**Palm-sized ducted camera quadcopter: product brief**

**Who and why**
- First-time pilots who want to film themselves and friends indoors.
- A consumer brand sells it and has it made under contract. It supplies the 2.4 GHz handset and a phone app that shows live video over Wi-Fi.

**Volume and cost**
- 200,000 a year.
- Aim: 12 US dollars ex works, with one battery and without handset.

**Size and mass**
- Fits a retail tray of 140 x 170 x 55 mm, ready to fly.
- 56 g at take-off, so that a palm launch feels safe.

**Flight**
- 8 minutes (0.13 h) of hover on a charge.
- 3.7 V supply, 15 W in hover.
- Full-throttle thrust of at least 1.5 times the weight, to the end of the charge.
- No payload beyond its own camera.

**Camera**
- Can be aimed from level to at least 50 degrees down. Aiming before take-off is enough.

**Battery**
- The owner swaps it without tools and cannot fit it the wrong way round.
- Charges from a standard USB micro-B cable on a 5 V, 500 mA port, within 2.5 hours.

**Safety and rough use**
- Walls, curtains and hands beside the aircraft must not meet the blade tips.
- A blocked rotor must shut down within 0.5 s.
- Takes bumps and hard landings at 1.5 m/s without damage.
- Used in dry rooms only.

**The maker**
- A toy maker that moulds plastics and assembles small electronics.
- Its moulds open in one straight line, without side cores.
- Assembly is by hand, with screwdrivers and simple fixtures.

# The design

**Lift and charge**

The brief's hardest numbers pull against each other: 56 g, 8 minutes and a low price. I start with the drive, because it sets the mass.

Brushless motors would last longer, but each needs a three-phase driver, and four of those do not suit a 12 dollar aircraft. A coreless brushed motor needs one transistor. I take the 8 x 16 mm size at 3.7 V, with the propeller pressed straight on its 1 mm shaft. Four motors weigh 13.6 g and a 550 mAh cell with its protection board 13 g, so nearly half the budget is gone before there is a shell. My estimate for the whole aircraft is 64 g, and I size the flight for that.

Each rotor then lifts 16 g. With a 46.6 mm propeller I estimate 21,500 rpm, 0.75 mN m and 1.05 A, against the motor's rated 1.4 mN m and 2 A. The motor needs 21,500/44,000 x 3.7 V plus 1.05 A x 0.73 ohm, about 2.6 V. Under load 3.7 - 3.5 x 0.065 = 3.5 V reaches it, so its switch is on for some 74% of the time. Four motors draw 4 x 1.05 x 0.74 = 3.1 A from the cell, and the video supply brings that to about 3.5 A. Using 85% of the charge gives 0.85 x 0.55 / 3.5 = 0.134 h, or 8.0 minutes. There is no margin in that.

At full throttle on a full cell I estimate 28.5 g a rotor at 1.8 A. The torque is then 0.75 x 28.5 / 16 = 1.34 mN m, too near the rated 1.4 for an estimate, so torque and heating must be measured. The aircraft then draws 7.6 A. The cell can give 25 x 0.55 = 13.75 A, and the battery connector is rated at 15 A.

**Where the rotors go**

The most compact plan is a square of rotors 61 mm apart, with the body over or under them. It would be about 124 mm wide. But a body 37 mm wide would cover some 13 mm of each 51 mm throat. The brief allows 170 mm, so I move the rotors out to 88 mm across and keep 61 mm lengthwise. The body lies between the ducts, clear of the throats, and the width becomes 150.6 mm.

Each duct is a thin bell mouth 8 mm deep, 25.4 mm in radius at the throat and 31.3 mm at the lip. The blades turn inside that depth, with about 2 mm between tip and throat.

**One shell that holds the motors**

A separate rotor frame under a cosmetic shell would be easier to mould, but it adds a tool, a joint and screws. I mould back, ducts, spokes and motor pods as one polypropylene piece, so one tool sets all four rotor axes. Polypropylene also lets parts flex: the power key is a tab cut free in the roof, whose stem closes a 0.25 mm gap before it moves the switch. In ABS the roughly 23 g of white shells would gain nearly 4 g. Walls are 0.75 to 1.1 mm, with 0.7 degrees of draft.

Each motor goes into its pod from below. The bore narrows to 7.91 mm round the 8 mm can, three ribs crush, and six barbs reach 0.6 mm under the can's rim. Thrust pushes the can against the pod's top. The barbs face upward, which would normally call for side cores, so windows in the pod's top let the mould reach them in a straight pull. The slit pod ends are also the feet.

For a landing at 1.5 m/s on carpet that gives 5 mm, the deceleration is 1.5²/(2 x 0.005) = 225 m/s². Shared by four feet, that is 0.064 x 225 / 4 = 3.6 N each, or 1.2 N a spoke if they share evenly. A thin spoke, about 1.5 x 2.8 mm and 20 mm long, sees 1.2 x 20 / 2 / 1.96 = 6 MPa. On one foot alone it sees four times that, 24 MPa, against the 30 MPa or so that polypropylene stands; at 2.2 mm deep it would see 40 MPa. The sharp corners at the spoke's ends add to that and must be rounded, then drop-tested. At 1.2 N the spoke itself bends only about 0.2 mm. On a hard floor the spokes alone would have to bend some 1.5 mm to stop the aircraft, and the belly hangs just 0.5 mm above the floor. The belly therefore strikes too, and the aircraft stops much more sharply. On one foot there, the spokes would see some 80 MPa.

The third spoke is deeper and has a groove beneath for the motor's leads. Two 0.8 mm leads need 1.6 mm; small posts narrow the groove to 1.45 mm and hold them.

**A camera set by a finger**

A tilt servo would add cost and mass to an aircraft that is over budget, and the brief accepts aiming before take-off. The camera head turns on two moulded pins, each in a silicone ring squeezed from 1 to 0.8 mm. I expect about 5 N mm from each. The head weighs about 3 g and nothing on it lies more than 17 mm from the pivot, so gravity asks for at most 0.5 N mm. Stops at level and at 60 degrees down spare the ribbon, which bows inside the hollow head to give the length that tilting draws out.

The head is ABS, because it is glued shut and polypropylene glues badly. The icon panel is smoked polycarbonate, so that the status lamps show through. Its two 1.6 mm pegs press cold into 1.54 mm holes in the shell, because staking them would need a heated tool.

**A battery for careless hands**

A bare pouch cell on a plug is lightest and cheapest, but the owner would handle the pouch and pull on its wires. I give the cell a welded case, which costs about 4 g. Closing it takes an ultrasonic welder, so the pack is bought ready welded, built to my drawings. It slides in from the tail and latches. A rib on its lid refuses it upside down and ears at its rear refuse it backwards. The charger sits in the case, so a spare can charge while the aircraft flies. It draws 360 mA, within what the port gives.

The bay is part of the belly. Its guide lips are formed through windows in the floor, again without side cores. Over the cell, 2.65 mm is left for foam and for the 1.8 mm leads, so the cell can swell by 0.85 mm.

**Boards and the order of work**

The flight board hangs under the roof on two screws. The video board sits under the nose cover, close behind the camera, to keep the ribbon short. The flight board measures each motor's current, holds it to 2.3 A and stops all four motors after 0.3 s at that limit.

Firmware alone could not stop a rotor if a transistor or the processor stuck. So a second switch feeds all four motors, held closed by a watchdog outside the processor. The loop that reads the currents pulses the watchdog, and stops doing so if a current stays at the limit for 0.3 s or flows with its transistor off. The switch opens 0.1 s after the last pulse: 0.3 + 0.1 = 0.4 s at most from reaching the limit.

All ten screws go in from below, with the shell as the fixture: panel, motors, flight board and motor plugs, video board, camera head, nose cover, battery plug, belly. The plug is trapped between shell and belly, so the belly carries no wire and, with the pack out, lifts off after four screws. The pack slides in, and the propellers go on last, each motor backed by an anvil through the pod's open foot.

**Against the brief**

- Size: met. 150.6 mm wide, 47 mm high and 124 mm long, or 127 mm while the camera passes mid-tilt.
- 56 g: missed, at about 64 g. The 8 mm motors and the battery's case are the price. Will the buyer accept that, with grilles, soft feet and a larger cell added?
- 8 minutes: to be tested; 8.0 worked out, with nothing in hand. Grilles and soft feet will take it lower, so a larger cell must be sized, and its case and bay with it.
- 3.7 V and 15 W in hover: met on paper at 64 g, 3.5 x 3.7 = 13 W. Grilles, soft feet and a larger cell will raise it, so it must be worked out again at the final weight.
- Thrust of 1.5 times the weight: missed at the end. I estimate 1.8 on a full cell, 1.6 at half charge and 1.35 at 3.5 V. A faster-wound motor must lift 1.5 times the final weight at 3.5 V, its current there still to be checked against the 2 A rating. On a fuller cell the firmware must trim its duty to that same thrust, or its current can reach the 2.3 A limit that stops all four.
- Camera: met, level to 60 degrees down.
- Battery swap without tools, one way only: met. Upside down it needs 13.4 mm in a 12.45 mm high bay, and backwards 26.4 mm in a 23.3 mm wide one.
- Charging: to be tested. 550/360 is 1.5 hours, plus the taper at the end. The larger cell will take longer and must still keep within 2.5 hours.
- Blades guarded at the sides: met. Above and below: missed. They remain open from above and, between the spokes, from below. Launching or catching hands can reach them: each duct needs finger grilles above and below, which cost thrust. The gaps that stop a finger, and the thrust they take, are still to be worked out.
- Blocked rotor: missed at low throttle. Below about 2.3 x 0.73 / 3.7 = 45% duty a blocked motor never reaches the limit, so the firmware must also judge current against duty. Above that, 0.3 s by firmware, and 0.4 s at most by the watchdog's switch if a transistor or the processor sticks; both to be tested.
- Bumps and landings: missed on one foot on a hard floor, otherwise to be tested. On a hard floor the belly strikes as well, and on one foot the spokes are likely to yield at 1.5 m/s. The feet must be soft enough to spare the spokes and tall enough to keep the belly off the floor, within the 7.7 mm of height that the tray leaves; they are still to be sized.
- Dry rooms: met; nothing is sealed.
- Straight-pull moulds: met.
- Hand assembly with simple fixtures: met. The panel presses in cold on tight pegs, and the pack is bought ready welded.
- 12 dollars: not costed. Brushed motors, the hand-set camera, the one-piece shell and simple moulds serve it. Brush wear is what the owner pays for it.
- 200,000 a year: not shown. The mould cavities and assembly places it takes, and the cost at that volume, must be worked out before release.

**Reachable blades and hard feet**

The model that follows has no finger grilles, soft feet, rounded spoke ends, larger cell, faster-wound motor or check of current against duty yet. All of them hold up its release.

design.py (build123d, millimetres) builds the pieces and their assembly, and ends with product, the parts list, where each made piece names the folder of its shop programs. Its other words: bodies: what moves as one, the first standing still; joins: how the copies of a body hold; joints: a tree, each at 0 in the pose drawn; after: joints that move first; holds_by: the pair that keeps a setting, or hand, or load; stops: copies that meet at the end of a range; followers: pushed along until they touch; cables: drawn only; order: each copy with the way it comes from, and how far; show: about six seconds of the product at work; comes_out: pulls right out; limbs: a latch, tab or flap that bends as part of its piece; yearly: how many are made in a year; spec: the ratings, loads, sizes and flows of such a product; drives: what moves each axis; tools: tool points with their payload; balances: it walks, flies, swims or balances. Part 1 of 2:

FILE: design.py
"""Palm-sized ducted camera quadcopter. The nose points to -x, the left side is -y, the motor pods stand on z = 0."""

import math
from functools import cache
from itertools import accumulate

from build123d import *


WALL, THIN_WALL = 0.8, 0.75  # polypropylene: the upper shells and the battery's lid; the belly and the battery's tray
DRAFT = 0.7
SEAM = 0.15
PLAY = 0.25
LOW = (Align.CENTER, Align.CENTER, Align.MIN)
HIGH = (Align.CENTER, Align.CENTER, Align.MAX)
SIDES = (-1, 1)

# Rotors: front left, front right, rear right, rear left
ROTOR_X, ROTOR_Y = 30.5, 44
ROTORS = [(-ROTOR_X, -ROTOR_Y), (-ROTOR_X, ROTOR_Y), (ROTOR_X, ROTOR_Y), (ROTOR_X, -ROTOR_Y)]
ROTOR_NAMES = ["front left", "front right", "rear right", "rear left"]
ARM_ANGLES = [30, -30, 210, 150]  # from each pod along its deep spoke
BLADE_ANGLES = [162, 31, 141, 142]

# Ducts
RIM_Z, WAIST_Z, DUCT_TOP = 19.5, 26.5, 27.5  # foot of the ducts and rim of the shell; widest line; top of the lips
THROAT_R, BELL_R, LIP_R = 25.4, 30.1, 31.3
THROAT_H, LIP_T, LIP_ROUND, NOTCH_R = 1.3, WALL, 0.7, 2
LIP_ROOT, LIP_SWEEP = (50.5, 16), 60  # where, and at what angle, the lips run into the flanks
BLEND_R, NOSE_BLEND_R = 8, 0.8
BLEND_CORE_Y, BLEND_CORE = 18.45, [(-15, 1.3, 1.5), (-7, 2.3, 3.4), (6, 2.3, 3.4), (15, 1.1, 1.3)]  # x, height and width of the hollow under the broad blend
PEG_D, PEG_R, PEG_END = 2.6, 29.4, 22.3
PEG_ANGLES = (30, 131)  # on the rear right duct

# Fuselage: x, half width, height of the widest line, tuck under it, half width and height of the shoulder crease, half width at the keel
FLANKS = [
    (-64, 11.9, 31, 2.4, 11, 44, 9),
    (-55, 15, 30, 1.8, 12.2, 45.5, 10.5),
    (-46, 16.9, 27, 0.4, 12.7, 46, 11.7),
    (-37, 17.8, WAIST_Z, 0.25, 12.8, 46, 12.5),
    (-28, 18.1, WAIST_Z, 0.25, 12.6, 45.4, 13),
    (-19, 18.3, WAIST_Z, 0.25, 12.4, 44.8, 13.2),
    (-10, 18.4, WAIST_Z, 0.25, 12.2, 43.9, 13.2),
    (-1, 18.4, WAIST_Z, 0.25, 12.1, 42.7, 13.2),
    (8, 18.4, WAIST_Z, 0.25, 12, 41.3, 13.2),
    (17, 18.3, WAIST_Z, 0.25, 11.9, 39.7, 13.2),
    (26, 18.1, WAIST_Z, 0.25, 11.7, 37.8, 13.2),
    (35, 17.7, WAIST_Z, 0.25, 11.4, 35.8, 13.2),
    (44, 16.6, WAIST_Z, 0.25, 10.9, 33.8, 13.1),
    (53, 14.7, WAIST_Z, 0.25, 10.3, 32, 12.8),
    (62, 11.8, WAIST_Z, 0.25, 9, 31, 11),
]
# Centre line from under the nose over the back to the tail: x, z, and how far it falls away CROWN_Y from the middle
CROWN_Y = 20
BACK = [(-44, 17.5, 0), (-51, 21.2, 0.5), (-57.5, 23.5, 1.5), (-61, 29, 2), (-61.7, 35, 2), (-61, 40, 2), (-59, 44.2, 2), (-55, 46.7, 2.4), (-48, 47.3, 2.8), (-40, 47.1, 2.8), (-25, 46.3, 2.8),
        (-11, 45, 2.8), (2, 43.4, 2.8), (15, 41.2, 2.8), (30, 38, 2.8), (42, 35.3, 2.8), (51, 32.9, 3.4), (56.2, 30.2, 4.6), (58.3, 26.3, 6), (58.3, 22, 6), (57.8, 16, 6)]
BACK_INSIDE = [(-51.2, 16, 0), (-51.1, 23, 0), (-51, 30, 0), (-50.9, 36, 0), (-50.7, 41, 0), (-49.8, 44.9, 1.5), (-46, 46.3, 2.8), (-40, 46.3, 2.8), (-25, 45.5, 2.8),
               (-11, 44.2, 2.8), (2, 42.6, 2.8), (15, 40.4, 2.8), (30, 37.2, 2.8), (42, 34.5, 2.8), (50.8, 32, 3.4), (55.4, 29.5, 4.6), (57, 25.8, 6), (57.2, 22, 6), (57.4, 16, 6)]
CREASE_R = 1.5
SEAM_X, CHEEK_X = -11, -52  # the nose cover's rear edge, and the root of its cheeks
SEAM_Z, SEAM_SLOPE = 32, 5.3
DECK_EDGE, DECK_SHORT = -38.5, 1.4  # the deck under the nose cover
DECK_VENTS = (-29.2, -19.8)
LEDGE_W, LEDGE_L, LEDGE_Z = 8, 2, 43.2
SLOT_HALF, SLOT_END, CHEEK_WALL = 10.35, -39.7, 1
KEEL_Z = 0.5
KEEL = [(-43.3, 24, 5), (-42.6, 10.2, 5), (-22, KEEL_Z, 0), (49.5, KEEL_Z, 2), (55.4, 10, 3.5), (59.3, 24, 7)]  # x, z, fall
KEEL_ROUNDS = (4, 14, 2.5, 25)
LOCATORS = [(-13, 16.8), (13, 16.8)]

# Power key and icon panel
KEY_X, KEY_R, KEY_NECK, KEY_ROOT, KEY_SLIT = 2.2, 4.6, 6.4, 8, 0.5
STEM_X, STEM_D, STEM_GAP, KEY_SWING = 0.5, 1.8, 0.25, 2.7
PANEL_X, PANEL_Z, PANEL_SLOPE = 19.5, 40.4, 11.6
PANEL_L, PANEL_W, PANEL_T, PANEL_FRAME = 15, 11.2, 1, 1.3
PANEL_PEG_X, PANEL_PEG_D, PANEL_PEG_L, PANEL_GRIP = 5.4, 1.6, 2, 0.06  # the pegs' holes are tighter by the grip
PANEL_PEG_ENDS = [(s * PANEL_PEG_X, 0, -PANEL_PEG_L - s * PANEL_PEG_X * math.tan(math.radians(PANEL_SLOPE))) for s in SIDES]

# Pods and spokes
POD_TOP, POD_D, POD_FOOT_D, POD_SLIT = 19, 10.5, 10, 1.8
SPOKE_TOP_IN, SPOKE_TOP_OUT = 16.6, 21.2  # at the pod and at the duct
SPOKE_W, SPOKE_H, ARM_W, ARM_H, GROOVE_W = 1.35, 2.8, 3.3, 3, 1.7

# Coreless motor 816, in the pod's bore
MOTOR_D, MOTOR_L, SHAFT_D, SHAFT_OUT = 8, 16, 1, 6.5
MOTOR_Z = POD_TOP - 0.9  # front face of the can
POD_BORE, POD_MOUTH, CRUSH_L = MOTOR_D - 0.09, MOTOR_D + 0.38, 11  # the bore's narrow upper end and three crush ribs grip the can
CAN_T, TUBE_D, BUSH_D, BUSH_L, TUBE_L = 0.3, 2.6, 2, 1.6, 11.5
CATCH, CATCH_Z, WINDOW_HALF = 0.6, MOTOR_Z - MOTOR_L - 0.1, 2  # barbs under the can's rim and end cap
LEAD_D, SIGNAL_D = 0.8, 0.5  # AWG 26 and 32
PINCH_RADII, PINCH_W = (10, 22), 1.45  # ribs that keep the leads in their groove

# Propeller: radius, chord, blade angle, sweep of the chord's middle, thickness
HUB_Z, HUB_D, HUB_H, HUB_BORE, BLADE_Z = 20.3, 4.6, 6, 0.96, 3.6
BLADE = [(1.2, 3, 35, 0, 1.2), (5, 5.4, 32, -0.3, 1), (9.5, 7.8, 26, -0.6, 0.9), (14, 7.9, 20, -0.5, 0.9), (19, 6.5, 15.5, -0.1, 0.9), (23.3, 4, 13, 0.3, 0.9)]
CAMBER, BLADE_NOSE, BLADE_EDGE = 0.06, 0.5, 0.25  # height of the mean line over the chord; length of the nose's rounding; thickness of the trailing edge

# Camera head, about its pivot
PIVOT = (-48.5, 0, 34.8)
TILT = 60
HEAD_W, HEAD_H, HEAD_BEVEL, HEAD_WALL = 19.1, 19.2, 2.8, 1.1
HEAD_SPLIT, HEAD_SHOULDER, HEAD_FACE = -2, -8.7, -10
BEZEL_D, BEZEL_L, WINDOW_D, WINDOW_T, APERTURE = 18.8, 3.7, 14.6, 0.5, 4
PIN_D, PIN_L, COLLAR_D, COLLAR_Y = 2.5, 2.75, 5, SLOT_HALF - 0.15
RING_CORD, RING_SQUEEZE, RING_ROOM = 1, 0.2, 1.3  # each friction ring is squeezed between its pin and a seat, and gives about 5 N mm
LUG_Y, LUG_W, LUG_H, LUG_TIP, LUG_UNDER = 5.8, 2, 2.4, 11.8, 2.8  # stops of the level camera
STOP = Vector(PIVOT[0], PIVOT[2]) + Vector(-5.6, -HEAD_H / 2).rotate(Axis.Z, TILT)  # x and z of the edge that the lowered camera lies on
SENSOR_W, SENSOR_T, BARREL_D = 8.5, 3, 7
RIBBON_Z, RIBBON_TAIL = -4.2, 12.5  # the stiff end of a ribbon of 24 ways at 0.5 mm

# Screws and bosses
SCREW_D, PILOT_D, CLEAR_D, BOSS_D, LEDGE_T = 1.4, 1.1, 1.7, 3, 1.2
SHORT_SCREW, LONG_SCREW = 5, 8
CHIN_SCREWS = [(-32, s * 8) for s in SIDES]
TAIL_SCREWS = [(52.6, s * 4.5) for s in SIDES]
NOSE_SCREWS = [(-22.5, s * 9) for s in SIDES]
NOSE_SCREW_Z = 29.5
CHEEK_SCREWS = [(-42.6, s * 13) for s in SIDES]  # they draw the cheeks down on the camera's bearings
CHEEK_SCREW_Z, CHEEK_BOSS_Z, CHEEK_BOSS_W = 27.9, 32, 2.7

# Boards
BOARD_T, BOARD_PEG, PEG_SHOULDER = 0.8, 1.5, 2.4
FLIGHT_AT, FLIGHT_L, FLIGHT_W = (12, 0, 29.5), 42, 26
FLIGHT_SCREWS = [(-6.3, -9), (30.3, 8)]
FLIGHT_PEGS = [(-6.3, 9), (30.3, -8)]
SWITCH_L, SWITCH_W, SWITCH_H, PLUNGER_D, PLUNGER_H, SWITCH_TRAVEL = 4.2, 3.2, 2.5, 2.3, 1.2, 0.15  # C&K PTS810
BAROMETER_AT, FOAM_L, FOAM_W, FOAM_T = (24.5, 0), 7, 9, 5
VIDEO_AT, VIDEO_L, VIDEO_W = (-22.5, 0, 33), 22, 26
VIDEO_PEGS = [(-31.3, 10.9), (-14.4, -10.9)]
SOCKET_PITCH, SOCKET_W, SOCKET_H, SOCKET_PIN_Y, SOCKET_TAIL, PIN_HOLE, PLUG_OUT = 1.25, 3.2, 4.2, 0.45, 2.3, 0.5, 1.2  # Molex PicoBlade 53047 and 51021
MOTOR_SOCKETS = [(x, s * 9.85 - SOCKET_PIN_Y) for x, s in ((1.5, -1), (1.5, 1), (21, 1), (21, -1))]
LINK_SOCKETS = [(-6.3, 0), (-14, 0)]  # on the flight board and on the video board
RIBBON_SOCKET_X, RIBBON_SOCKET_L, RIBBON_SOCKET_W, RIBBON_SOCKET_H = -30.2, 5.6, 16.1, 2  # Hirose FH12, 24 ways at 0.5 mm
SUPPLY_PADS, SUPPLY_HOLE = [(30.5, s * 2.3) for s in SIDES], 1.15
FLIGHT_AERIAL, VIDEO_AERIAL, AERIAL_HOLE = (11, 11.3), (-13.4, 10.6), 0.6
NOTCH_X, NOTCH_W, NOTCH_H = 4, 2.4, 2

# Battery pack and its bay
RAIL_Y, RAIL_W, RAIL_H = 9.2, 1, 0.5
BAY_FLOOR = KEEL_Z + WALL + RAIL_H
PACK_FRONT, PACK_REAR, PACK_RAKE, PACK_ROUND = -20, 50, 26, 2.4
PACK_KNEE = 9.1  # the raked rear wall is upright from here on, so that a plug's grip comes up to the charge socket
PACK_W, PACK_H, PACK_Z = 22.8, 12.2, BAY_FLOOR + 0.05  # the cell has room to swell under its leads
TRAY_FLOOR, TRAY_TOP = PACK_Z + THIN_WALL, PACK_Z + PACK_H - WALL
TONGUE_H, SHEAR_H, SHEAR_FIT = 1.2, 0.6, 0.2  # the lid's tongue and, at its root, the shear joint that melts
CODE_Y, CODE_H = 8.3, 1.2  # a rib on the lid lets the pack in one way up only
EARS_X, EAR_H, PULL_W = (47.3, 49.3, 51.3), 1.8, 18  # ribs for finger and thumb, and the lip behind the latch
CELL_L, CELL_W, CELL_T, CELL_X, CELL_PLAY = 40, 20, 8, -12, 0.5  # the pouch of an 802040; its tabs point aft
CELL_BOARD, CELL_BOARD_W, CELL_STOP_H = 3.5, 15, 7.5
CELL_END = CELL_X + CELL_L
PAD_X, PAD_L, PAD_W, PAD_T, FOAM_ROUND = 11, 24, 12, 4, 1
LATCH_ROOT, LATCH_END, LATCH_W, LATCH_T, LATCH_SLIT, LATCH_LIFT = 33, 48.2, 16, 1.5, 0.6, 7.2
BARB_X, BARB_H, BARB_L, BARB_W, BARB_PLAY = 43.5, 1.2, 3, 2.2, 0.3
THUMB_X, THUMB_W, THUMB_L, THUMB_STOP = 43.5, 11, 12, 4.2
GUIDES_X, GUIDE_L, GUIDE_LIP, RAMP_L, RAMP = (-13, 12, 39), 6, 1.6, 3, 26
BAY_Y, BAY_TOP = PACK_W / 2 + PLAY, PACK_Z + PACK_H + 0.2
MOUTH_X, HOOD_X = 46.3, 53  # where the bay's floor and jambs end, and where its roof begins to flare
CONTACT_W, CONTACT_H, CONTACT_FLANGE, CONTACT_PITCH, CONTACT_PIN, CONTACT_BODY = 7, 4, 0.8, 3, 1.5, 3.5
CONTACT_Z, CONTACT_X = TRAY_TOP - CONTACT_H / 2, PACK_FRONT - CONTACT_FLANGE  # where plug and socket meet
BULKHEAD_X, BULKHEAD_T, BULKHEAD_W = CONTACT_X - CONTACT_FLANGE, 1.2, 11.4
VENT_X, VENT_L, VENT_W = 9.5, 15.5, 4.2
SUPPLY_D, SUPPLY_BEND = 1.8, 5.5  # AWG 20
USB_L, USB_W, USB_H, USB_OUT = 5.6, 7.5, 2.6, 1.3  # micro-B socket, and how far it stands out over its board's edge
USB_FLANGE_L, USB_FLANGE_W, USB_FLANGE_H = 0.6, 8, 3  # the flared rim of its mouth
CHARGE_AT, CHARGE_L, CHARGE_W = (46.8, 0, TRAY_TOP - (USB_H + USB_FLANGE_H) / 2 - BOARD_T - 0.05), 11.6, 19.6
CHARGE_FRONT, USB_X = CHARGE_AT[0] - CHARGE_L / 2, CHARGE_AT[0] + CHARGE_L / 2 + USB_OUT
CHARGE_PADS = [(CHARGE_FRONT + 1.6, k * 3.6) for k in (-1, 0, 1)]
USB_LEGS = [(2.75, 3.5, 1.15, 0.5, 0), (5.45, 2.5, 0.85, 0.55, 90)]  # behind the mouth, beside it, and the slot's length, width and angle


def post(at, d, z_end, z_root):
    """A round boss, d across at its free end, that grows with the draft toward its root."""
    grow = abs(z_root - z_end) * math.tan(math.radians(DRAFT))
    low, high = (d / 2, d / 2 + grow) if z_root > z_end else (d / 2 + grow, d / 2)
    with BuildPart() as boss:
        with Locations((*at, min(z_end, z_root))):
            Cone(low, high, abs(z_root - z_end), align=LOW)
    return boss.part


def rib(x0, x1, y0, y1, z_end, z_root):
    """A rib of the given plan at its free end, that grows with the draft toward its root."""
    grow = abs(z_root - z_end) * math.tan(math.radians(DRAFT))
    length, width = abs(x1 - x0) + 2 * grow, abs(y1 - y0) + 2 * grow
    with BuildPart() as web:
        with Locations(((x0 + x1) / 2, (y0 + y1) / 2, (z_end + z_root) / 2)):
            Wedge(length, abs(z_end - z_root), width, grow, grow, length - grow, width - grow, rotation=(math.copysign(90, z_end - z_root), 0, 0))
    return web.part


def block(x0, x1, y0, y1, z0, z1):
    with BuildPart() as box:
        with Locations(((x0 + x1) / 2, (y0 + y1) / 2, (z0 + z1) / 2)):
            Box(abs(x1 - x0), abs(y1 - y0), abs(z1 - z0))
    return box.part


def across(outline, y0, y1):
    """A side outline of (x, z) points, extruded from y0 to y1."""
    with BuildPart() as prism:
        with BuildSketch(Plane.XZ.offset(-y0)):
            with BuildLine():
                Polyline(outline, close=True)
            make_face()
        extrude(amount=y1 - y0, dir=(0, 1, 0))
    return prism.part


def lengthwise(outline, x0, x1):
    """A cross section of (y, z) points, extruded from x0 to x1."""
    with BuildPart() as prism:
        with BuildSketch(Plane.YZ.offset(x0)):
            with BuildLine():
                Polyline(outline, close=True)
            make_face()
        extrude(amount=x1 - x0, dir=(1, 0, 0))
    return prism.part


def turned(outline):
    """A ring or disc from its (radius, z) outline."""
    with BuildPart() as part:
        with BuildSketch(Plane.XZ):
            Polygon(*outline, align=None)
        revolve(axis=Axis.Z)
    return part.part


def pilot(at, z):
    """The hole for a thread-forming screw that enters upward at z, with its lead-in."""
    with BuildPart() as hole:
        with Locations((*at, z)):
            Cone(PILOT_D / 2 + 0.04, PILOT_D / 2 - 0.03, SHORT_SCREW, align=LOW)
            Cone(CLEAR_D / 2 - 0.1, PILOT_D / 2, 0.3, align=LOW)
    return hole.part


def flank_section(x, side):
    """The section at x whose two flanks run through the (y, z) points of side."""
    with BuildSketch(Plane.YZ.offset(x)) as section:
        with BuildLine():
            for s in SIDES:
                add(Edge.make_spline([Vector(s * y, z) for y, z in side], parameters=list(range(len(side)))))
            for y, z in (side[0], side[-1]):
                Line((-y, z), (y, z))
        make_face()
    return section.sketch


def upper_flank(row, depth):
    """Points up one flank of the fuselage. depth: 0 on the outside, 1 on the inside of the wall."""
    _, wide, waist, tuck, crease_y, crease_z, _ = row
    rise = lambda dz: math.hypot(1, max(dz, 0) / 6) - 1
    line = lambda z: wide - (wide - crease_y) * rise(z - waist) / rise(crease_z - waist)
    points = []
    for k in range(11):
        z = RIM_Z - 1 + (crease_z + 3 - RIM_Z) * k / 10
        outer = line(z) - tuck * (max(waist - z, 0) / 7) ** 2
        drafted, even = wide - tuck - THIN_WALL - (z - RIM_Z) * math.tan(math.radians(DRAFT)), line(z) - WALL * math.hypot(1, line(z + 0.5) - line(z - 0.5))
        inner = (drafted + even - math.hypot(drafted - even, 0.1)) / 2  # the drafted skirt runs into an even wall
        points.append((outer + (inner - outer) * depth, z))
    return points


def crowned(line, grow=0.0):
    """The body under a centre line of (x, z, fall), crowned from side to side."""
    sections, run = [], [0, *accumulate(math.dist(a[:2], b[:2]) for a, b in zip(line, line[1:]))]
    for y in (-CROWN_Y, 0, CROWN_Y):
        points = []
        for k, (x, z, fall) in enumerate(line):
            a, b = line[max(k - 1, 0)], line[min(k + 1, len(line) - 1)]
            inward = Vector(b[1] - a[1], a[0] - b[0]).normalized() * ((fall if y else 0) - grow)
            points.append((x + inward.X, z + inward.Y))
        with BuildSketch(Plane.XZ.offset(y)) as section:
            with BuildLine():
                add(Edge.make_spline([Vector(p) for p in points], parameters=run))
                Line(points[0], points[-1])
            make_face()
        sections.append(section.sketch)
    with BuildPart() as body:
        loft(sections)
    return body.part


@cache
def fuselage(depth=0):
    """The fuselage over the rim: its outside, or with depth 1 the room in it."""
    sections = [flank_section(row[0], upper_flank(row, depth)) for row in FLANKS]
    back = crowned(BACK_INSIDE, WALL * (1 - depth)) if depth else crowned(BACK)
    with BuildPart() as body:
        loft(sections)
        add(back, mode=Mode.INTERSECT)
        split(bisect_by=Plane.XY.offset(RIM_Z - depth / 2))
        if not depth:
            fillet([e for e in body.edges() if e.bounding_box().max.Z > SEAM_Z], CREASE_R)
    return body.part


def bell(depth):
    """All that lies inside a duct's bell mouth. depth: 0 on its air side, 1 on its underside."""
    r, top = THROAT_R + WALL * depth, DUCT_TOP - LIP_T * depth
    with BuildPart() as mouth:
        with BuildSketch(Plane.XZ):
            with BuildLine():
                Bezier((r, RIM_Z + THROAT_H), (r + 0.12 * depth, 25 - 0.3 * depth), (27 + 0.5 * depth, top), (BELL_R, top))
                Polyline((BELL_R, top), (BELL_R, DUCT_TOP + 1), (0, DUCT_TOP + 1), (0, RIM_Z - 1), (r, RIM_Z - 1), (r, RIM_Z + THROAT_H))
            make_face()
        revolve(axis=Axis.Z)
    return mouth.part


DUCT_PLACES = [Location((x, y, 0), (0, 0, math.copysign(90, y))) for x, y in ROTORS]
POD_PLACES = [Location((x, y, 0), (0, 0, angle)) for (x, y), angle in zip(ROTORS, ARM_ANGLES)]


def ducts():
    """The four bell mouths, merged at the waists and drawn into the flanks."""
    centre, root = Vector(ROTOR_X, ROTOR_Y), Vector(LIP_ROOT)
    tangent = centre + (root - centre).normalized().rotate(Axis.Z, math.degrees(math.acos(LIP_R / (root - centre).length))) * LIP_R
    quarter = [(p.X, p.Y) for p in (root + (root - tangent) * 0.2, tangent, centre)]
    half = quarter + [(-x, y) for x, y in quarter[::-1]]
    air, underside = bell(0), bell(1)
    with BuildPart() as hollow:
        add(block(-70, 70, -80, 80, RIM_Z - 0.5, DUCT_TOP - LIP_T))
        with Locations(*DUCT_PLACES):
            add(underside, mode=Mode.SUBTRACT)
        for x, y in ROTORS:  # webs close the narrow wedges between duct and flank
            add(rib(x - 8, x + 8, math.copysign(16, y), math.copysign(20.5, y), RIM_Z - 1, DUCT_TOP), mode=Mode.SUBTRACT)
    with BuildPart() as wing:
        with BuildSketch(Plane.XY.offset(RIM_Z)) as plan:
            with Locations(*ROTORS):
                Circle(LIP_R)
            Polygon(*half, *[(x, -y) for x, y in half[::-1]], align=None)
            fillet([v for v in plan.vertices() if abs(v.X) < 1], NOTCH_R)
        extrude(amount=DUCT_TOP - RIM_Z)
        fillet(wing.faces().sort_by(Axis.Z)[-1].edges(), LIP_ROUND)
        with Locations(*DUCT_PLACES):
            add(air, mode=Mode.SUBTRACT)
        add(hollow.part, mode=Mode.SUBTRACT)
    return wing.part


@cache
def skin():
    """Fuselage and ducts as one body: a broad blend runs from the front rotors to the rear lips' roots, and a small one under the nose's seam."""
    root = Vector(LIP_ROOT) - Vector(LIP_ROUND + 0.3, 0)
    edge = [(p.X, p.Y) for p in (root + Vector(run, 0).rotate(Axis.Z, LIP_SWEEP) for run in (-5, 7))]
    with BuildPart() as whole:
        add(fuselage())
        add(ducts())
    reaches, blends = [], []
    for end, radius in ((-1, NOSE_BLEND_R), (1, BLEND_R)):
        half = [(end * x, y) for x, y in (*edge, (edge[-1][0], 30))] + [(-ROTOR_X, 30)]
        with BuildPart() as reach:
            with BuildSketch():
                Polygon(*(half + [(x, -y) for x, y in half[::-1]])[::end], align=None)
            extrude(amount=60)
        with BuildPart() as blended:
            add(whole.part)
            add(reach.part, mode=Mode.INTERSECT)
            fillet([e for e in blended.edges() if all(15 < abs(v.Y) < 19 for v in e.vertices()) and e.length > 3 and abs(e.bounding_box().max.Z - DUCT_TOP) < 0.01], radius)
        reaches.append(reach.part)
        blends.append(blended.part)
    with BuildPart() as body:
        add(whole.part)
        add(reaches, mode=Mode.SUBTRACT)
        add(blends)
    return body.part


def blend_core(s, grow=0.0):
    """Cores the broad blend out from below."""
    y, z = BLEND_CORE_Y - grow, DUCT_TOP - LIP_T - 0.2
    with BuildPart() as core:
        for x, height, width in BLEND_CORE:
            with BuildSketch(Plane.YZ.offset(x + math.copysign(grow, x))):
                Polygon(*[(s * y, z), (s * (y + width + 2.5 * grow), z), (s * (y + 0.1), z + height + 2 * grow)][::s], align=None)
        loft(ruled=True)
    return core.part


def seam_z(x):
    return SEAM_Z + (x - SEAM_X) * math.tan(math.radians(SEAM_SLOPE))


def nose_room(lift=0.0, short=0.0, cheek=0.0):
    """All that lies ahead of the seam and over the deck, and the place of the cheeks."""
    x = SEAM_X - short
    with BuildPart() as room:
        add(across([(x, 60), (-70, 60), (-70, seam_z(CHEEK_X) + lift), (CHEEK_X, seam_z(CHEEK_X) + lift), (x, seam_z(x) + lift)], -30, 30))
        add(block(-70, CHEEK_X - cheek, -LIP_ROOT[1] - 0.4, LIP_ROOT[1] + 0.4, 10, 40))
    return room.part


def camera_slot(end):
    return rib(-70, end, -SLOT_HALF + 0.2, SLOT_HALF - 0.2, PIVOT[2] - 16.5, 50)


def pivot_bore():
    """The bearings of the camera's pins, each behind the seat of a friction ring."""
    seat, end = PIN_D / 2 + RING_CORD - RING_SQUEEZE, COLLAR_Y + RING_ROOM
    x, _, z = PIVOT
    with BuildPart() as bore:
        with Locations(Location(PIVOT, (90, 0, 0))):
            Cylinder(PIN_D / 2 + 0.1, HEAD_W + 2 * PIN_L + 0.4)
            Cylinder(seat, 2 * end)
        add(across([(x - seat - 0.25, z), (x, z + 4), (x + seat + 0.25, z), (x, z - 4)], -end, end) & block(-70, 0, -20, 20, z - 0.7, z + 0.7))  # lead-in at the split
    return bore.part


def cradle(s):
    """The lower half of a camera bearing, with two horns that guide the pin in and keep the ring on its seat."""
    x, _, z = PIVOT
    inner, outer, half = COLLAR_Y + RING_ROOM, HEAD_W / 2 + PIN_L, PIN_D / 2 + 0.1
    with BuildPart() as bearing:
        add(rib(CHEEK_X + 0.3, SLOT_END - 0.5, s * (SLOT_HALF - 1), s * (SLOT_HALF + CHEEK_WALL), z, 26))
        add(rib(x - 2.9, x + 2.9, s * SLOT_HALF, s * (outer + 0.1), z, 26))
        for side in SIDES:
            add(across([(x + side * u, z + v) for u, v in ((half, 0), (half, 1.3), (half + 0.4, 2), (2.6, 2), (2.7, 0))], *sorted((s * (inner + 0.05), s * (outer + 0.05)))))
        add(nose_room(-WALL / 2), mode=Mode.INTERSECT)
    return bearing.part


def spoke_top(r):
    return SPOKE_TOP_IN + (SPOKE_TOP_OUT - SPOKE_TOP_IN) * (r - POD_D / 2) / (THROAT_R - POD_D / 2)


def spoke(width, under, over=0.0, end=THROAT_R + WALL - 0.1):
    """A sloping, drafted spoke along +x; or, if it ends so far under the top (over), the groove in one."""
    start = MOTOR_D / 2 - 1
    with BuildPart() as bar:
        add(across([(start, spoke_top(start) - under), (end, spoke_top(end) - under), (end, spoke_top(end) - over), (start, spoke_top(start) - over)], -width, width))
        add(rib(0, end + 1, -width / 2, width / 2, *((RIM_Z + 3, 10) if over else (10, RIM_Z + 3))), mode=Mode.INTERSECT)
    return bar.part


def pod_window():
    """A window in the pod's top, through which the mould forms the two barbs beside a slit."""
    inner, outer = MOTOR_D / 2 - CATCH - 0.4, POD_MOUTH / 2 + 0.02
    return rib(1.5, POD_D / 2, -WINDOW_HALF, WINDOW_HALF, CATCH_Z, POD_TOP + 1) & turned([(inner, CATCH_Z), (outer, CATCH_Z), (outer + 0.2, POD_TOP + 1), (inner - 0.2, POD_TOP + 1)])


def pod_barb():
    """A wedge that carries the motor down to the foot, when it lands."""
    crest, root = MOTOR_D / 2 - CATCH, POD_MOUTH / 2 + 0.3
    return turned([(crest, CATCH_Z), (crest, CATCH_Z - 0.4), (root - 0.15, 0.05), (root, 0.05), (root, CATCH_Z)]) & block(0, POD_D, 0.03 - WINDOW_HALF, WINDOW_HALF - 0.03, 0, POD_TOP)


def pod():
    """A motor pod with its three spokes; the deep one runs along +x."""
    widest, mouth = SPOKE_TOP_IN - WALL / 2, POD_MOUTH / 2
    crest, start = POD_BORE / 2 + 0.01, MOTOR_Z - CRUSH_L
    crush_rib = across([(crest, MOTOR_Z + 0.2), (crest, start), (crest + 0.3, start - 1.2), (crest + 0.3, MOTOR_Z + 0.2)], -1, 1) & rib(3, 5, -0.1, 0.1, start - 2, POD_TOP)
    barb, window = pod_barb(), pod_window()
    with BuildPart() as cup:
        with BuildSketch(Plane.XZ) as profile:
            Polygon((0, 0), (POD_FOOT_D / 2, 0), (POD_D / 2, widest), (POD_D / 2 - 0.1, POD_TOP), (0, POD_TOP), align=None)
            fillet(profile.vertices().group_by(Axis.Y)[-1].sort_by(Axis.X)[-1], 0.8)
        revolve(axis=Axis.Z)
        with BuildSketch(Plane.XY.offset(widest)) as ears:  # ears over the spokes
            with PolarLocations(4, 3):
                Circle(2.4)
        extrude(ears.sketch, POD_TOP - widest, taper=2)
        extrude(ears.sketch, -1, taper=2)
        with BuildSketch(Plane.XY.offset(widest + 0.4)) as loops:  # loops between them
            with PolarLocations(4.7, 3, 60):
                Circle(2.45)
            with PolarLocations(5.85, 3, 60):
                SlotOverall(2.2, 0.95, rotation=90, mode=Mode.SUBTRACT)
        extrude(loops.sketch, -3, taper=1)
        add(spoke(ARM_W, ARM_H))
        with PolarLocations(0, 2, 120, 240):
            add(spoke(SPOKE_W, SPOKE_H))
        add(turned([(0, 0), (mouth + 0.1, 0), (mouth, 0.3), (POD_BORE / 2, MOTOR_Z), (0, MOTOR_Z)]), mode=Mode.SUBTRACT)  # the motor's bore
        Cylinder(1.7, POD_TOP, align=LOW, mode=Mode.SUBTRACT)
        with PolarLocations(0, 3, 60):
            add(crush_rib)
        with PolarLocations(0, 3):
            add(barb)
            add(window, mode=Mode.SUBTRACT)
        with PolarLocations(0, 3):  # slits leave three gripping fingers, which are the feet
            add(rib(3, 6, -POD_SLIT / 2 + 0.05, POD_SLIT / 2 - 0.05, SPOKE_TOP_IN - ARM_H - 0.15, -1), mode=Mode.SUBTRACT)
    return cup.part


PANEL_PLANE = Plane(Location((PANEL_X, 0, PANEL_Z), (0, PANEL_SLOPE, 0)))


def key_slit():
    """Cuts the power key free of the roof, all but its neck."""
    with BuildPart() as slit:
        with BuildSketch(Plane.XY.offset(40)):
            for grow, mode in ((KEY_SLIT, Mode.ADD), (0, Mode.SUBTRACT)):
                with BuildSketch(mode=Mode.PRIVATE) as keyhole:
                    with Locations((KEY_X, 0)):
                        Circle(KEY_R + grow)
                        Rectangle(KEY_ROOT - KEY_X, KEY_NECK + 2 * grow, align=(Align.MIN, Align.CENTER))
                add(keyhole.sketch, mode=mode)
        extrude(amount=8)
    return slit.part


def power_symbol():
    with BuildPart() as symbol:
        with BuildSketch(Plane(Location((KEY_X, 0, 43.1), (0, 8.3, 0)))):
            Circle(2.7)
            Circle(2.1, mode=Mode.SUBTRACT)
            Rectangle(3, 2, align=(Align.MAX, Align.CENTER), mode=Mode.SUBTRACT)
            Rectangle(3, 0.6, align=(Align.MAX, Align.CENTER))
        extrude(amount=0.5)
    return symbol.part


def roof_z(x, y):
    """A height inside the roof's wall, where bosses end."""
    (x0, z0, _), (x1, z1, _) = next((a, b) for a, b in zip(BACK, BACK[1:]) if a[0] < x <= b[0] and a[1] > SEAM_Z)
    return z0 + (z1 - z0) * (x - x0) / (x1 - x0) - 2.8 * (y / CROWN_Y) ** 2 - WALL / 2


def roof_boss(at, z_end, d=BOSS_D):
    """A boss that hangs from the roof; its root follows the roof's slope."""
    x, y = at
    up = Vector(roof_z(x - 1, y) - roof_z(x + 1, y), roof_z(x, y - 1) - roof_z(x, y + 1), 2)
    with BuildPart() as boss:
        add(post(at, d, z_end, roof_z(x, y) + 2))
        split(bisect_by=Plane((x, y, roof_z(x, y)), z_dir=up), keep=Keep.BOTTOM)
    return boss.part


def level_stop(s):
    """A pad on the deck's edge for the camera's lug, on a bracket from the boss of the chin screw."""
    x, y = CHIN_SCREWS[s > 0]
    front, rear = seam_z(DECK_EDGE) - WALL / 2, seam_z(x) - WALL / 2
    with BuildPart() as stop:
        add(across([(DECK_EDGE + 0.1, front), (DECK_EDGE + 0.1, front - 1.5), (x - 0.8, rear - 6.5), (x - 0.8, rear)], -20, 20))
        add(rib(DECK_EDGE - 1, x, y - s * 1.5, y - s * 0.7, rear - 7, rear + 1), mode=Mode.INTERSECT)
        add(block(DECK_EDGE, DECK_EDGE + 2.5, s * (LUG_Y - LUG_W / 2 - 0.3), s * (LUG_Y + LUG_W / 2 + 0.7), front, PIVOT[2] - LUG_UNDER))
    return stop.part


def seam_ledge():
    """Carries the rear edge of the nose cover."""
    outline = [(-LEDGE_L, 0), (2, 0), (2, 1.1), (0, 1.3), (0, 0.75), (-LEDGE_L, 0.9)]
    return across([(SEAM_X + x, LEDGE_Z + z) for x, z in outline], -LEDGE_W / 2, LEDGE_W / 2)


def plug_fork(way, root):
    """Two prongs from root that enter the bay plug's grooves, to its middle: the shell's from above (way 1), the belly's from below (-1)."""
    x, tip, back, neck = BULKHEAD_X - BULKHEAD_T / 2, CONTACT_Z + way * 0.1, CONTACT_Z + way * (CONTACT_H / 2 + 0.03), CONTACT_W / 2 + 0.08
    with BuildPart() as fork:
        add(rib(x - BULKHEAD_T / 2 + 0.08, x + BULKHEAD_T / 2 - 0.08, -BULKHEAD_W / 2, BULKHEAD_W / 2, tip, root))
        chamfer(fork.faces().sort_by(Axis.Z)[0 if way > 0 else -1].edges().filter_by(Axis.Y), 0.25)
        seat = [(neck, back), (neck, tip + way * 0.5), (neck + 0.5, tip - way * 0.1)]
        add(lengthwise(seat + [(-y, z) for y, z in seat[::-1]], x - 2, x + 2), mode=Mode.SUBTRACT)
    return fork.part


@cache
def make_main_shell():
    board_top = FLIGHT_AT[2] + BOARD_T
    with BuildPart() as room:
        add(fuselage(1))
        add(nose_room(-WALL, DECK_SHORT), mode=Mode.SUBTRACT)
    with BuildPart() as fittings:
        for at in FLIGHT_SCREWS:
            add(roof_boss(at, board_top))
        for at in FLIGHT_PEGS:
            add([roof_boss(at, board_top, PEG_SHOULDER), post(at, BOARD_PEG, FLIGHT_AT[2] - 0.5, board_top)])
        for at in VIDEO_PEGS:
            add([post(at, PEG_SHOULDER, VIDEO_AT[2], seam_z(at[0]) - WALL / 2), post(at, BOARD_PEG, VIDEO_AT[2] + BOARD_T + 0.3, VIDEO_AT[2])])
        for at in TAIL_SCREWS:
            add(roof_boss(at, RIM_Z))
        for at in CHIN_SCREWS:
            add(post(at, BOSS_D, RIM_Z, seam_z(at[0]) - WALL / 2))
        for at in NOSE_SCREWS:
            add(post(at, BOSS_D + 0.6, VIDEO_AT[2], NOSE_SCREW_Z))
        for x, y, z in PANEL_PEG_ENDS:
            add(roof_boss((PANEL_X + x, y), PANEL_Z + z, BOSS_D + 0.4))
        for x, y in CHEEK_SCREWS:
            add(rib(x - 1.6, x + 1.6, math.copysign(SLOT_HALF + 0.5, y), y + math.copysign(1.6, y), CHEEK_BOSS_Z, CHEEK_SCREW_Z))
        add(plug_fork(1, seam_z(BULKHEAD_X) - WALL / 2) - rib(BULKHEAD_X - 3, BULKHEAD_X + 2, -2.6, 2.6, seam_z(BULKHEAD_X), CONTACT_Z))  # the supply leads lie between its legs
        add(roof_boss((STEM_X, 0), board_top + SWITCH_H + STEM_GAP, STEM_D))
        add(seam_ledge())
        for s in SIDES:  # cradles of the camera's pins, ribs that locate the nose cover, stops of the level camera
            add(cradle(s))
            add(rib(-20, -14, s * 15.2, s * 16, SEAM_Z + 0.8, seam_z(-20) - WALL / 2))
            add(level_stop(s))
    with BuildPart() as frame:
        with BuildSketch(PANEL_PLANE.offset(-0.75)):
            RectangleRounded(PANEL_L + 2 * PANEL_FRAME + 1, PANEL_W + 2 * PANEL_FRAME + 1, 1.8)
        extrude(amount=0.65 + PANEL_T, taper=15)
    with BuildPart() as peg:
        add(post((0, 0), PEG_D, PEG_END, DUCT_TOP - LIP_T + 0.3))
        fillet(peg.edges().group_by(Axis.Z)[0], 0.8)
    motor_pod = pod()
    pinches = [post((r, s * (PINCH_W / 2 + 0.4)), 0.8, spoke_top(r) - ARM_H + 0.3, spoke_top(r) - WALL + 0.2) for r in PINCH_RADII for s in SIDES]
    with BuildPart() as shell:
        add(skin())
        add(frame.part)
        add(nose_room(), mode=Mode.SUBTRACT)
        add([room.part, *[blend_core(s) for s in SIDES]], mode=Mode.SUBTRACT)
        add(fittings.part)
        add(power_symbol())
        with Locations(*POD_PLACES):
            add(motor_pod)
            add(spoke(GROOVE_W, ARM_H + 0.5, WALL, end=THROAT_R + 2), mode=Mode.SUBTRACT)  # groove for the motor's leads
            add(pinches)
        with Locations(*[(sx * (ROTOR_X + PEG_R * math.cos(math.radians(a))), sy * (ROTOR_Y + PEG_R * math.sin(math.radians(a)))) for a in PEG_ANGLES for sx in SIDES for sy in SIDES]):
            add(peg.part)
        with BuildSketch(PANEL_PLANE):
            RectangleRounded(PANEL_L + 0.3, PANEL_W + 0.3, 0.8)
        extrude(amount=2, dir=(0, 0, 1), mode=Mode.SUBTRACT)
        add([key_slit(), camera_slot(DECK_EDGE - 0.4), pivot_bore()], mode=Mode.SUBTRACT)
        holes = [block(DECK_EDGE - 1, VIDEO_AT[0] - VIDEO_L / 2, -4.2, 4.2, 27, 32),  # way for the camera's ribbon
                 block(VIDEO_AT[0] - 9.5, BULKHEAD_X - BULKHEAD_T - 1, -6, 6, 27, 32),  # cooling air for the video board
                 *[block(x, x + 3.8, s * 7.5, s * 14, 27, 32) for x in DECK_VENTS for s in SIDES],
                 block(SEAM_X - 9, SEAM_X + 0.5, -LEDGE_W / 2 - 0.6, LEDGE_W / 2 + 0.6, 30, 33),  # room for the video socket's pins
                 block(PANEL_X - 3, PANEL_X + 3, -3.5, 3.5, 36, 44),  # the lamps shine through the panel here
                 Pos(PANEL_X, 0, PANEL_Z) * panel_pegs(PANEL_PEG_D - PANEL_GRIP, 0.5)]
        holes += [block(sx * NOTCH_X - NOTCH_W / 2, sx * NOTCH_X + NOTCH_W / 2, sy * 16, sy * 19.5, RIM_Z - 1, RIM_Z + NOTCH_H) for sx in SIDES for sy in SIDES]
        holes += [across([(CHEEK_X - 1, WAIST_Z), (CHEEK_X, WAIST_Z), (CHEEK_X + 0.12, RIM_Z - 1), (CHEEK_X - 1, RIM_Z - 1)], -LIP_ROOT[1], LIP_ROOT[1])]  # draft behind the cheeks
        holes += [pilot(at, board_top) for at in FLIGHT_SCREWS] + [pilot(at, RIM_Z) for at in CHIN_SCREWS + TAIL_SCREWS]
        holes += [post(at, CLEAR_D, VIDEO_AT[2] + 1, NOSE_SCREW_Z - 1) for at in NOSE_SCREWS] + [post(at, CLEAR_D, CHEEK_BOSS_Z + 1, CHEEK_SCREW_Z - 1) for at in CHEEK_SCREWS]
        add(holes, mode=Mode.SUBTRACT)
    return shell.part


def cheek_pocket(s, grow=0.0):
    """Cores a cheek out from below; it opens inside the cheek's rounded edge, so the outer wall ends blunt."""
    inner = SLOT_HALF + CHEEK_WALL
    with BuildPart() as pocket:
        for z, front, tip, root in ((15, -57.4, 12.3, 14.4), (34, -56.4, 12.3, 14.1), (39, -53.5, 12.6, 13.2)):
            with BuildSketch(Plane.XY.offset(z + grow)):
                wall = inner + 0.012 * (z - PIVOT[2]) - grow
                corners = [(front - grow, s * wall), (-50, s * wall), (-50, s * (root + grow)), (front - grow, s * (tip + grow))]
                Polygon(*corners[::s], align=None)
        loft(ruled=True)
    return pocket.part


def cradle_room(s):
    """Clears the front of the cradle that carries a camera pin."""
    return block(CHEEK_X - SEAM - 0.1, -49, s * (SLOT_HALF - 1), s * (SLOT_HALF + CHEEK_WALL + 0.4), 20, PIVOT[2] + 0.05)


@cache
def make_nose_cover():
    inner = SLOT_HALF + CHEEK_WALL
    with BuildPart() as room:
        add(fuselage(1))
        for s in SIDES:  # inner walls of the cheeks, which close the camera's bearings
            add(rib(-56, SLOT_END - 0.2, s * (SLOT_HALF - 2), s * inner, PIVOT[2] + 0.05, 50), mode=Mode.SUBTRACT)
            add(block(-56, SLOT_END - 0.1, s * SLOT_HALF, s * 16, 42.8, 50), mode=Mode.SUBTRACT)
        for s, (x, _) in zip(SIDES, CHEEK_SCREWS):  # bosses between those walls and the flanks
            add(rib(x - CHEEK_BOSS_W / 2, x + CHEEK_BOSS_W / 2, s * (inner + 0.2), s * 20, CHEEK_BOSS_Z, 44), mode=Mode.SUBTRACT)
            add(rib(x - CHEEK_BOSS_W / 2 + 0.1, x + CHEEK_BOSS_W / 2 - 0.1, s * (inner - 0.5), s * (inner + 1), PIVOT[2] + 0.05, 44), mode=Mode.SUBTRACT)
    with BuildPart() as cover:
        add(skin())
        add(nose_room(0, SEAM, SEAM), mode=Mode.INTERSECT)
        add(room.part, mode=Mode.SUBTRACT)
        for s in SIDES:
            add([cheek_pocket(s), cradle_room(s)], mode=Mode.SUBTRACT)
        add(camera_slot(SLOT_END - 0.4), mode=Mode.SUBTRACT)
        add(pivot_bore(), mode=Mode.SUBTRACT)
        for at in NOSE_SCREWS:
            add(roof_boss(at, VIDEO_AT[2] + BOARD_T))
            add(pilot(at, VIDEO_AT[2] + BOARD_T), mode=Mode.SUBTRACT)
        add([pilot(at, CHEEK_BOSS_Z) for at in CHEEK_SCREWS], mode=Mode.SUBTRACT)
    return cover.part


def panel_pegs(d, beyond):
    """The icon panel's two upright pegs, about its middle; they reach so far beyond the roof's bosses."""
    with BuildPart() as pegs:
        with Locations(*[(x, y, z - beyond) for x, y, z in PANEL_PEG_ENDS]):
            Cylinder(d / 2, beyond + PANEL_PEG_L + PANEL_T / 2, align=LOW)
    return pegs.part


def icon_plate(beyond):
    with BuildPart() as panel:
        with BuildSketch(Plane(Location((0, 0, 0), (0, PANEL_SLOPE, 0)))):
            RectangleRounded(PANEL_L, PANEL_W, 0.7)
        extrude(amount=PANEL_T, dir=(0, 0, 1))
        add(panel_pegs(PANEL_PEG_D, beyond))
    return panel.part


def make_icon_panel():
    with BuildPart() as panel:
        add(icon_plate(0))
        chamfer([e for e in panel.edges().filter_by(GeomType.CIRCLE) if abs(e.center().Y) < 1], 0.2)  # lead-in at the pegs' ends
    return panel.part


@cache
def hull(depth=0):
    """The belly under the rim: its outside, or with depth 1 the room in it."""
    wall, sections, ends = THIN_WALL * depth, [], []
    for x, wide, _, tuck, _, _, keel in FLANKS:
        rim = wide - min(tuck, 0.8)
        drops = [k / 5 - 0.1 for k in range(7)]
        sections.append(flank_section(x, [(rim - (rim - keel) * (0.3 * d + 0.7 * d * d) - wall * (1 + 0.1 * d), RIM_Z - d * (RIM_Z - KEEL_Z)) for d in drops[::-1]]))
    for y in (-CROWN_Y, 0, CROWN_Y):
        with BuildSketch(Plane.XZ.offset(y)) as outline:
            Polygon(*[(x - math.copysign(fall if y else 0, x), z) for x, z, fall in KEEL], align=None)
            for corner, radius in zip(outline.vertices().sort_by(Axis.X)[1:-1], KEEL_ROUNDS):
                fillet(corner, radius)
            if wall:
                offset(amount=-wall)
        ends.append(outline.sketch)
    with BuildPart() as keel_line:
        loft(ends)
    with BuildPart() as body:
        loft(sections)
        add(keel_line.part, mode=Mode.INTERSECT)
        split(bisect_by=Plane.XY.offset(RIM_Z + depth / 2), keep=Keep.BOTTOM)
        fillet([e for e in body.edges() if abs(e.center().Y) > 8 and e.bounding_box().min.Z < RIM_Z - 1], 1.6 - wall)
    return body.part


def bay_roof(x, lift=0.0):
    """All that lies under the bay's roof, which flares toward the tail from x on."""
    top = BAY_TOP + lift
    return across([(-70, -5), (70, -5), (70, top + (70 - x) * math.tan(math.radians(RAMP))), (x, top), (-70, top)], -25, 25)


def mouth():
    """The open place under the tail, where the pack's end stands out between the fingers."""
    return rib(MOUTH_X, 69, -20, 20, BAY_TOP + 4, -1) & bay_roof(HOOD_X)


def guide(x, s):
    """A wall beside the pack and a lip over it, whose rear half is a ramp; its window cuts the lip's underside."""
    return rib(x - GUIDE_L / 2, x + GUIDE_L / 2, s * (BAY_Y - GUIDE_LIP), s * (BAY_Y + WALL), BAY_TOP + RAMP_L, KEEL_Z) & bay_roof(x + GUIDE_L / 2 - RAMP_L, WALL + 0.05)


def guide_windows():
    """Vents in the floor, through which the mould forms the lips of the guides."""
    half = GUIDE_L / 2 + 0.3
    return [rib(x - half, x + half, s * (BAY_Y - GUIDE_LIP - 0.3), s * BAY_Y, BAY_TOP + 2, -1) & bay_roof(x + GUIDE_L / 2 - RAMP_L) for x in GUIDES_X for s in SIDES]


def code_groove():
    """Lets the rib on the pack's lid pass under the tail; it flares as the roof does."""
    return rib(HOOD_X - 2, 60, CODE_Y - 1.4, CODE_Y + 1.2, BAY_TOP + 4, BAY_TOP - 1) & bay_roof(HOOD_X, CODE_H + 0.1)


def tail_recess():
    """Lets a driver up to the tail screws through the pack's passage."""
    x, y = TAIL_SCREWS[1]
    return rib(x - 2.3, x + 3, -y - 2.6, y + 2.6, RIM_Z - LEDGE_T, 5)


def stop_strut(s):
    """Braces the lowered camera's stop against the post of a chin screw."""
    start = Vector(STOP.X + 0.8, s * 2.1)
    way = Vector(CHIN_SCREWS[s > 0]) - start
    end, top = way.length - 2, STOP.Y - 0.4
    with BuildPart() as strut:
        add(across([(0, 0), (0, top), (0.6, top), (end - 1.5, RIM_Z - 0.2), (end, RIM_Z - 0.2), (end, 0)], -1, 1))
        add(rib(-1, end + 1, -0.35, 0.35, top, 0), mode=Mode.INTERSECT)
    return Location(start, (0, 0, math.degrees(math.atan2(way.Y, way.X)))) * strut.part

@cache
def make_belly():
    floor = KEEL_Z + WALL / 2
    struts = [stop_strut(s) for s in SIDES]
    tail_x, tail_y = TAIL_SCREWS[1]
    with BuildPart() as fittings:
        for s in SIDES:
            for x in GUIDES_X:
                add([guide(x, s), rib(x - 1.2, x - 0.5, s * (BAY_Y + 0.4), s * 20, BAY_TOP + WALL - 0.2, floor)])
            add(block(PACK_FRONT + 1, BARB_X + 1, s * (RAIL_Y - RAIL_W / 2), s * (RAIL_Y + RAIL_W / 2), floor, BAY_FLOOR))
            add(rib(MOUTH_X - 0.9, MOUTH_X + 0.8, s * BAY_Y, s * 20, BAY_TOP + WALL - 0.2, floor))  # jambs, and the lips that run on from them to the tail
            add(rib(MOUTH_X + 0.1, 60, s * (BAY_Y - GUIDE_LIP), s * 20, BAY_TOP + 4, BAY_TOP - 1) & bay_roof(HOOD_X, WALL + 0.05))
            for x, y in LOCATORS:
                add(rib(x - 1.5, x + 1.5, s * (y - 0.4), s * 20, RIM_Z, 8))
            add(rib(BULKHEAD_X - 5, BULKHEAD_X - 0.5, s * (BULKHEAD_W / 2 - 1), s * (BULKHEAD_W / 2 - 0.2), CONTACT_Z - CONTACT_H / 2, floor))
        add(plug_fork(-1, floor))
        sill = BARB_X + BARB_PLAY  # the latch's barbs catch on its front face
        add(across([(sill, floor), (sill, BAY_FLOOR), (MOUTH_X - 1, BAY_FLOOR), (MOUTH_X + 0.2, BAY_FLOOR - 0.55), (MOUTH_X + 0.2, floor)], -BAY_Y - 0.4, BAY_Y + 0.4))
        add([post(at, 4.7, RIM_Z, 0) for at in CHIN_SCREWS])
        add(rib(tail_x - 2, 60, -tail_y - 2.2, tail_y + 2.2, RIM_Z, BAY_TOP - 0.5))
        add([rib(-45, STOP.X + 1.5, -3, 3, RIM_Z, 8), *struts])
        add(hull(0.5), mode=Mode.INTERSECT)
    with BuildPart() as belly:
        add(hull())
        add(hull(1), mode=Mode.SUBTRACT)
        add(fittings.part)
        tongue = [(-1.5, 0), (1.5, 0), (1.5, 1), (1, 1.5), (-1, 1.5), (-1.5, 1)]
        tongues = [across([(x + u, RIM_Z + v) for u, v in tongue], s * y - 0.4, s * y + 0.4) for x, y in LOCATORS for s in SIDES]
        add([*tongues, rib(STOP.X, STOP.X + 1.3, -2.8, 2.8, STOP.Y, RIM_Z)])  # into the main shell's rim, and the camera's stop
        add([strut & block(-70, 0, -20, 20, RIM_Z, 30) for strut in struts])
        holes = [mouth(), tail_recess(), *guide_windows()]
        holes += [post(at, 3.1, RIM_Z - LEDGE_T, 0) for at in CHIN_SCREWS]
        holes += [post(at, CLEAR_D, RIM_Z + 1, RIM_Z - 2) for at in CHIN_SCREWS + TAIL_SCREWS]
        holes += [block(BARB_X - BARB_L - 0.3, sill, -LATCH_W / 2 - 0.3, LATCH_W / 2 + 0.3, 0, 3),  # latch window
                  block(THUMB_X - THUMB_L / 2, 60, -THUMB_W / 2, THUMB_W / 2, 0, 3),  # thumb notch
                  code_groove()]
        add(holes, mode=Mode.SUBTRACT)
        with BuildSketch():  # vents under the cell
            with Locations((VENT_X, 0)):
                with GridLocations(VENT_L + 2, VENT_W + 1.5, 3, 3):
                    SlotOverall(VENT_L, VENT_W)
        extrude(amount=2, mode=Mode.SUBTRACT)
    return belly.part


def blade_point(row, hand, u, lift):
    """On a blade's section: u runs from the trailing edge (-1) to the leading edge (1); hand 1 turns anticlockwise."""
    _, chord, angle, sweep, _ = row
    middle = Vector(hand * u * chord / 2, CAMBER * chord * (0.5 - u * u)).rotate(Axis.Z, hand * angle)
    return middle + Vector(hand * sweep, BLADE_Z + lift / math.cos(math.radians(angle) - math.atan(4 * CAMBER * u)))


def blade_face(row, hand, s):
    """Points on an aerofoil's back (s = 1) or face (-1), from its round nose to its thin trailing edge."""
    _, chord, _, _, thickness = row
    shares = [(k / 10) ** 2 for k in range(11)]
    taper = lambda share: thickness - (thickness - BLADE_EDGE) * share ** 5  # full to mid-chord, so that the mould fills
    return [blade_point(row, hand, 1 - 2 * share, s * taper(share) / 2 * math.sqrt(1 - math.exp(-share * chord / BLADE_NOSE))) for share in shares]


def blade_sections(hand):
    sections = []
    for row in BLADE:
        faces = [blade_face(row, hand, s) for s in SIDES]
        with BuildSketch(Plane.YZ.offset(row[0])) as section:
            with BuildLine():
                add([Edge.make_spline(points, parameters=list(range(len(points)))) for points in faces])
                Line(*[points[-1] for points in faces])
            make_face()
        sections.append(section.sketch)
    return sections


def propeller(hand):
    sections = blade_sections(hand)
    with BuildPart() as blade:
        loft(sections)
    with BuildPart() as prop:
        Cone(HUB_D / 2 + 0.04, HUB_D / 2 - 0.04, HUB_H, align=LOW)
        fillet(prop.edges().group_by(Axis.Z)[-1], 1)
        with PolarLocations(0, 2):
            add(blade.part)
        Cylinder(HUB_BORE / 2, MOTOR_Z + SHAFT_OUT - HUB_Z, align=LOW, mode=Mode.SUBTRACT)
        Cone(HUB_BORE / 2 + 0.25, HUB_BORE / 2, 0.3, align=LOW, mode=Mode.SUBTRACT)
    return prop.part


def make_propeller_cw():
    return propeller(-1)


def make_propeller_ccw():
    return propeller(1)


def head_section(x, inset):
    """The camera's bevelled square, across its axis."""
    with BuildSketch(Plane.YZ.offset(x)) as section:
        Rectangle(HEAD_W - 2 * inset, HEAD_H - 2 * inset)
        chamfer(section.vertices(), HEAD_BEVEL - 0.6 * inset)
        fillet(section.vertices(), 1.6 - inset * 0.6)
    return section.sketch


def along_x(d, x0, x1):
    with BuildPart() as rod:
        with BuildSketch(Plane.YZ.offset(x0)):
            Circle(d / 2)
        extrude(amount=x1 - x0)
    return rod.part


def make_camera_front():
    outside = [head_section(HEAD_SPLIT, 0), head_section(HEAD_SHOULDER, 0.1), head_section(HEAD_FACE, 0.9)]
    inside = [head_section(HEAD_SPLIT, HEAD_WALL), head_section(HEAD_SHOULDER + 0.6, HEAD_WALL + 0.1), head_section(HEAD_FACE + HEAD_WALL, HEAD_WALL + 0.35)]
    with BuildPart() as cup:
        loft(outside, ruled=True)
        loft(inside, ruled=True, mode=Mode.SUBTRACT)
        with BuildSketch(Plane.YZ.offset(HEAD_FACE)):  # spigot for the bezel
            Circle(BEZEL_D / 2 - 1.05)
            Circle(BEZEL_D / 2 - 1.05 - HEAD_WALL, mode=Mode.SUBTRACT)
        extrude(amount=-1.2)
        with BuildSketch(Plane.YZ.offset(HEAD_FACE + HEAD_WALL)):  # pocket for the camera module
            Rectangle(SENSOR_W + 0.2 + 2 * HEAD_WALL, SENSOR_W + 0.2 + 2 * HEAD_WALL)
            Rectangle(SENSOR_W + 0.2, SENSOR_W + 0.2, mode=Mode.SUBTRACT)
        extrude(amount=1.6)
        add(along_x(BARREL_D + 0.3, HEAD_FACE - 1, HEAD_FACE + HEAD_WALL), mode=Mode.SUBTRACT)
    return cup.part


def head_back(inset):
    """The round back of the camera, turned about the pivot, and its short straight skirt."""
    r, y, bevel = HEAD_H / 2 - inset, HEAD_W / 2 - inset, HEAD_BEVEL - 0.6 * inset
    with BuildPart() as back:
        with BuildSketch(Plane.YZ):
            Polygon((-y - 1, 0), (y + 1, 0), (y + 1, r - bevel - 1), (y - bevel, r), (bevel - y, r), (-y - 1, r - bevel - 1), align=None)
        revolve(axis=Axis.Y, revolution_arc=180)
        with BuildSketch(Plane.XY):
            Polygon((0, -y), (r + 1, 0.13 - y), (r + 1, y - 0.13), (0, y), align=None)
        extrude(amount=r + 1, both=True, mode=Mode.INTERSECT)
        extrude(back.faces().sort_by(Axis.X)[0], -HEAD_SPLIT)
    return back.part


def make_camera_back():
    lying = Rot(0, 90, 0)  # lays a rib's height along x
    corner = (HEAD_W / 2 + HEAD_H / 2 - 1.4 * HEAD_WALL - HEAD_BEVEL) / math.sqrt(2)  # inside the bevels
    tongue = [(corner - 1, HEAD_SPLIT), (corner - 0.07, HEAD_SPLIT), (corner - 0.07, HEAD_SPLIT - 1.1), (corner - 0.35, HEAD_SPLIT - 1.5), (corner - 1, HEAD_SPLIT - 1.5)]
    with BuildPart() as tongues:  # one enters each corner of the front half, and they locate it both ways
        add([lying * Rot(0, 0, angle) * rib(corner - 1, corner + 0.4, -1, 1, HEAD_SPLIT, 7) for angle in range(45, 360, 90)])
        add(head_back(HEAD_WALL / 2), mode=Mode.INTERSECT)
        add([lying * Rot(0, 0, angle) * across(tongue, -1, 1) for angle in range(45, 360, 90)])
    with BuildPart() as back:
        add(head_back(0))
        for s in SIDES:  # lugs that stop the level camera
            add(lying * rib(LUG_UNDER - LUG_H, LUG_UNDER - 0.02, s * LUG_Y - LUG_W / 2, s * LUG_Y + LUG_W / 2, LUG_TIP, 7.5))
        with Locations(Location((0, 0, 0), (90, 0, 0))):
            Cylinder(PIN_D / 2, HEAD_W + 2 * PIN_L)
            Cylinder(COLLAR_D / 2, 2 * COLLAR_Y)
        split(bisect_by=Plane.YZ.offset(HEAD_SPLIT))
        chamfer([e for e in back.edges() if abs(e.center().Y) > HEAD_W / 2 + PIN_L - 0.01], 0.3)
        add(head_back(HEAD_WALL), mode=Mode.SUBTRACT)
        add(tongues.part)
        add(block(5, 11, -RIBBON_TAIL / 2 - 0.4, RIBBON_TAIL / 2 + 0.4, RIBBON_Z - 0.6, RIBBON_Z + 0.6), mode=Mode.SUBTRACT)  # the ribbon's end is threaded out here
    return back.part


def make_lens_bezel():
    r, inner = BEZEL_D / 2, BEZEL_D / 2 - 1
    with BuildPart() as bezel:
        with BuildSketch(Plane.XZ):
            Polygon((inner, 0), (r, 0), (r - 0.04, BEZEL_L - 0.4), (r - 0.4, BEZEL_L), (r - 0.9, BEZEL_L), (WINDOW_D / 2 + 0.5, BEZEL_L - 0.2), (WINDOW_D / 2 + 0.1, BEZEL_L),
                    (WINDOW_D / 2 + 0.1, BEZEL_L - 0.6), (APERTURE / 2 + 0.4, BEZEL_L - 0.6), (APERTURE / 2, BEZEL_L - 1), (APERTURE / 2, BEZEL_L - 1.5), (inner - 0.03, BEZEL_L - 1.5), align=None)
        revolve(axis=Axis.Z)
    return bezel.part


def make_lens_window():
    with BuildPart() as window:
        Cylinder(WINDOW_D / 2, WINDOW_T, align=LOW)
    return window.part


def make_camera_module():
    with BuildPart() as module:
        Box(SENSOR_W, SENSOR_W, SENSOR_T, align=HIGH)
        Cylinder(BARREL_D / 2, 3, align=LOW)
        chamfer(module.edges().group_by(Axis.Z)[-1], 0.6)
        with Locations((0, 0, 3)):
            Hole(1, 0.3)
    return module.part
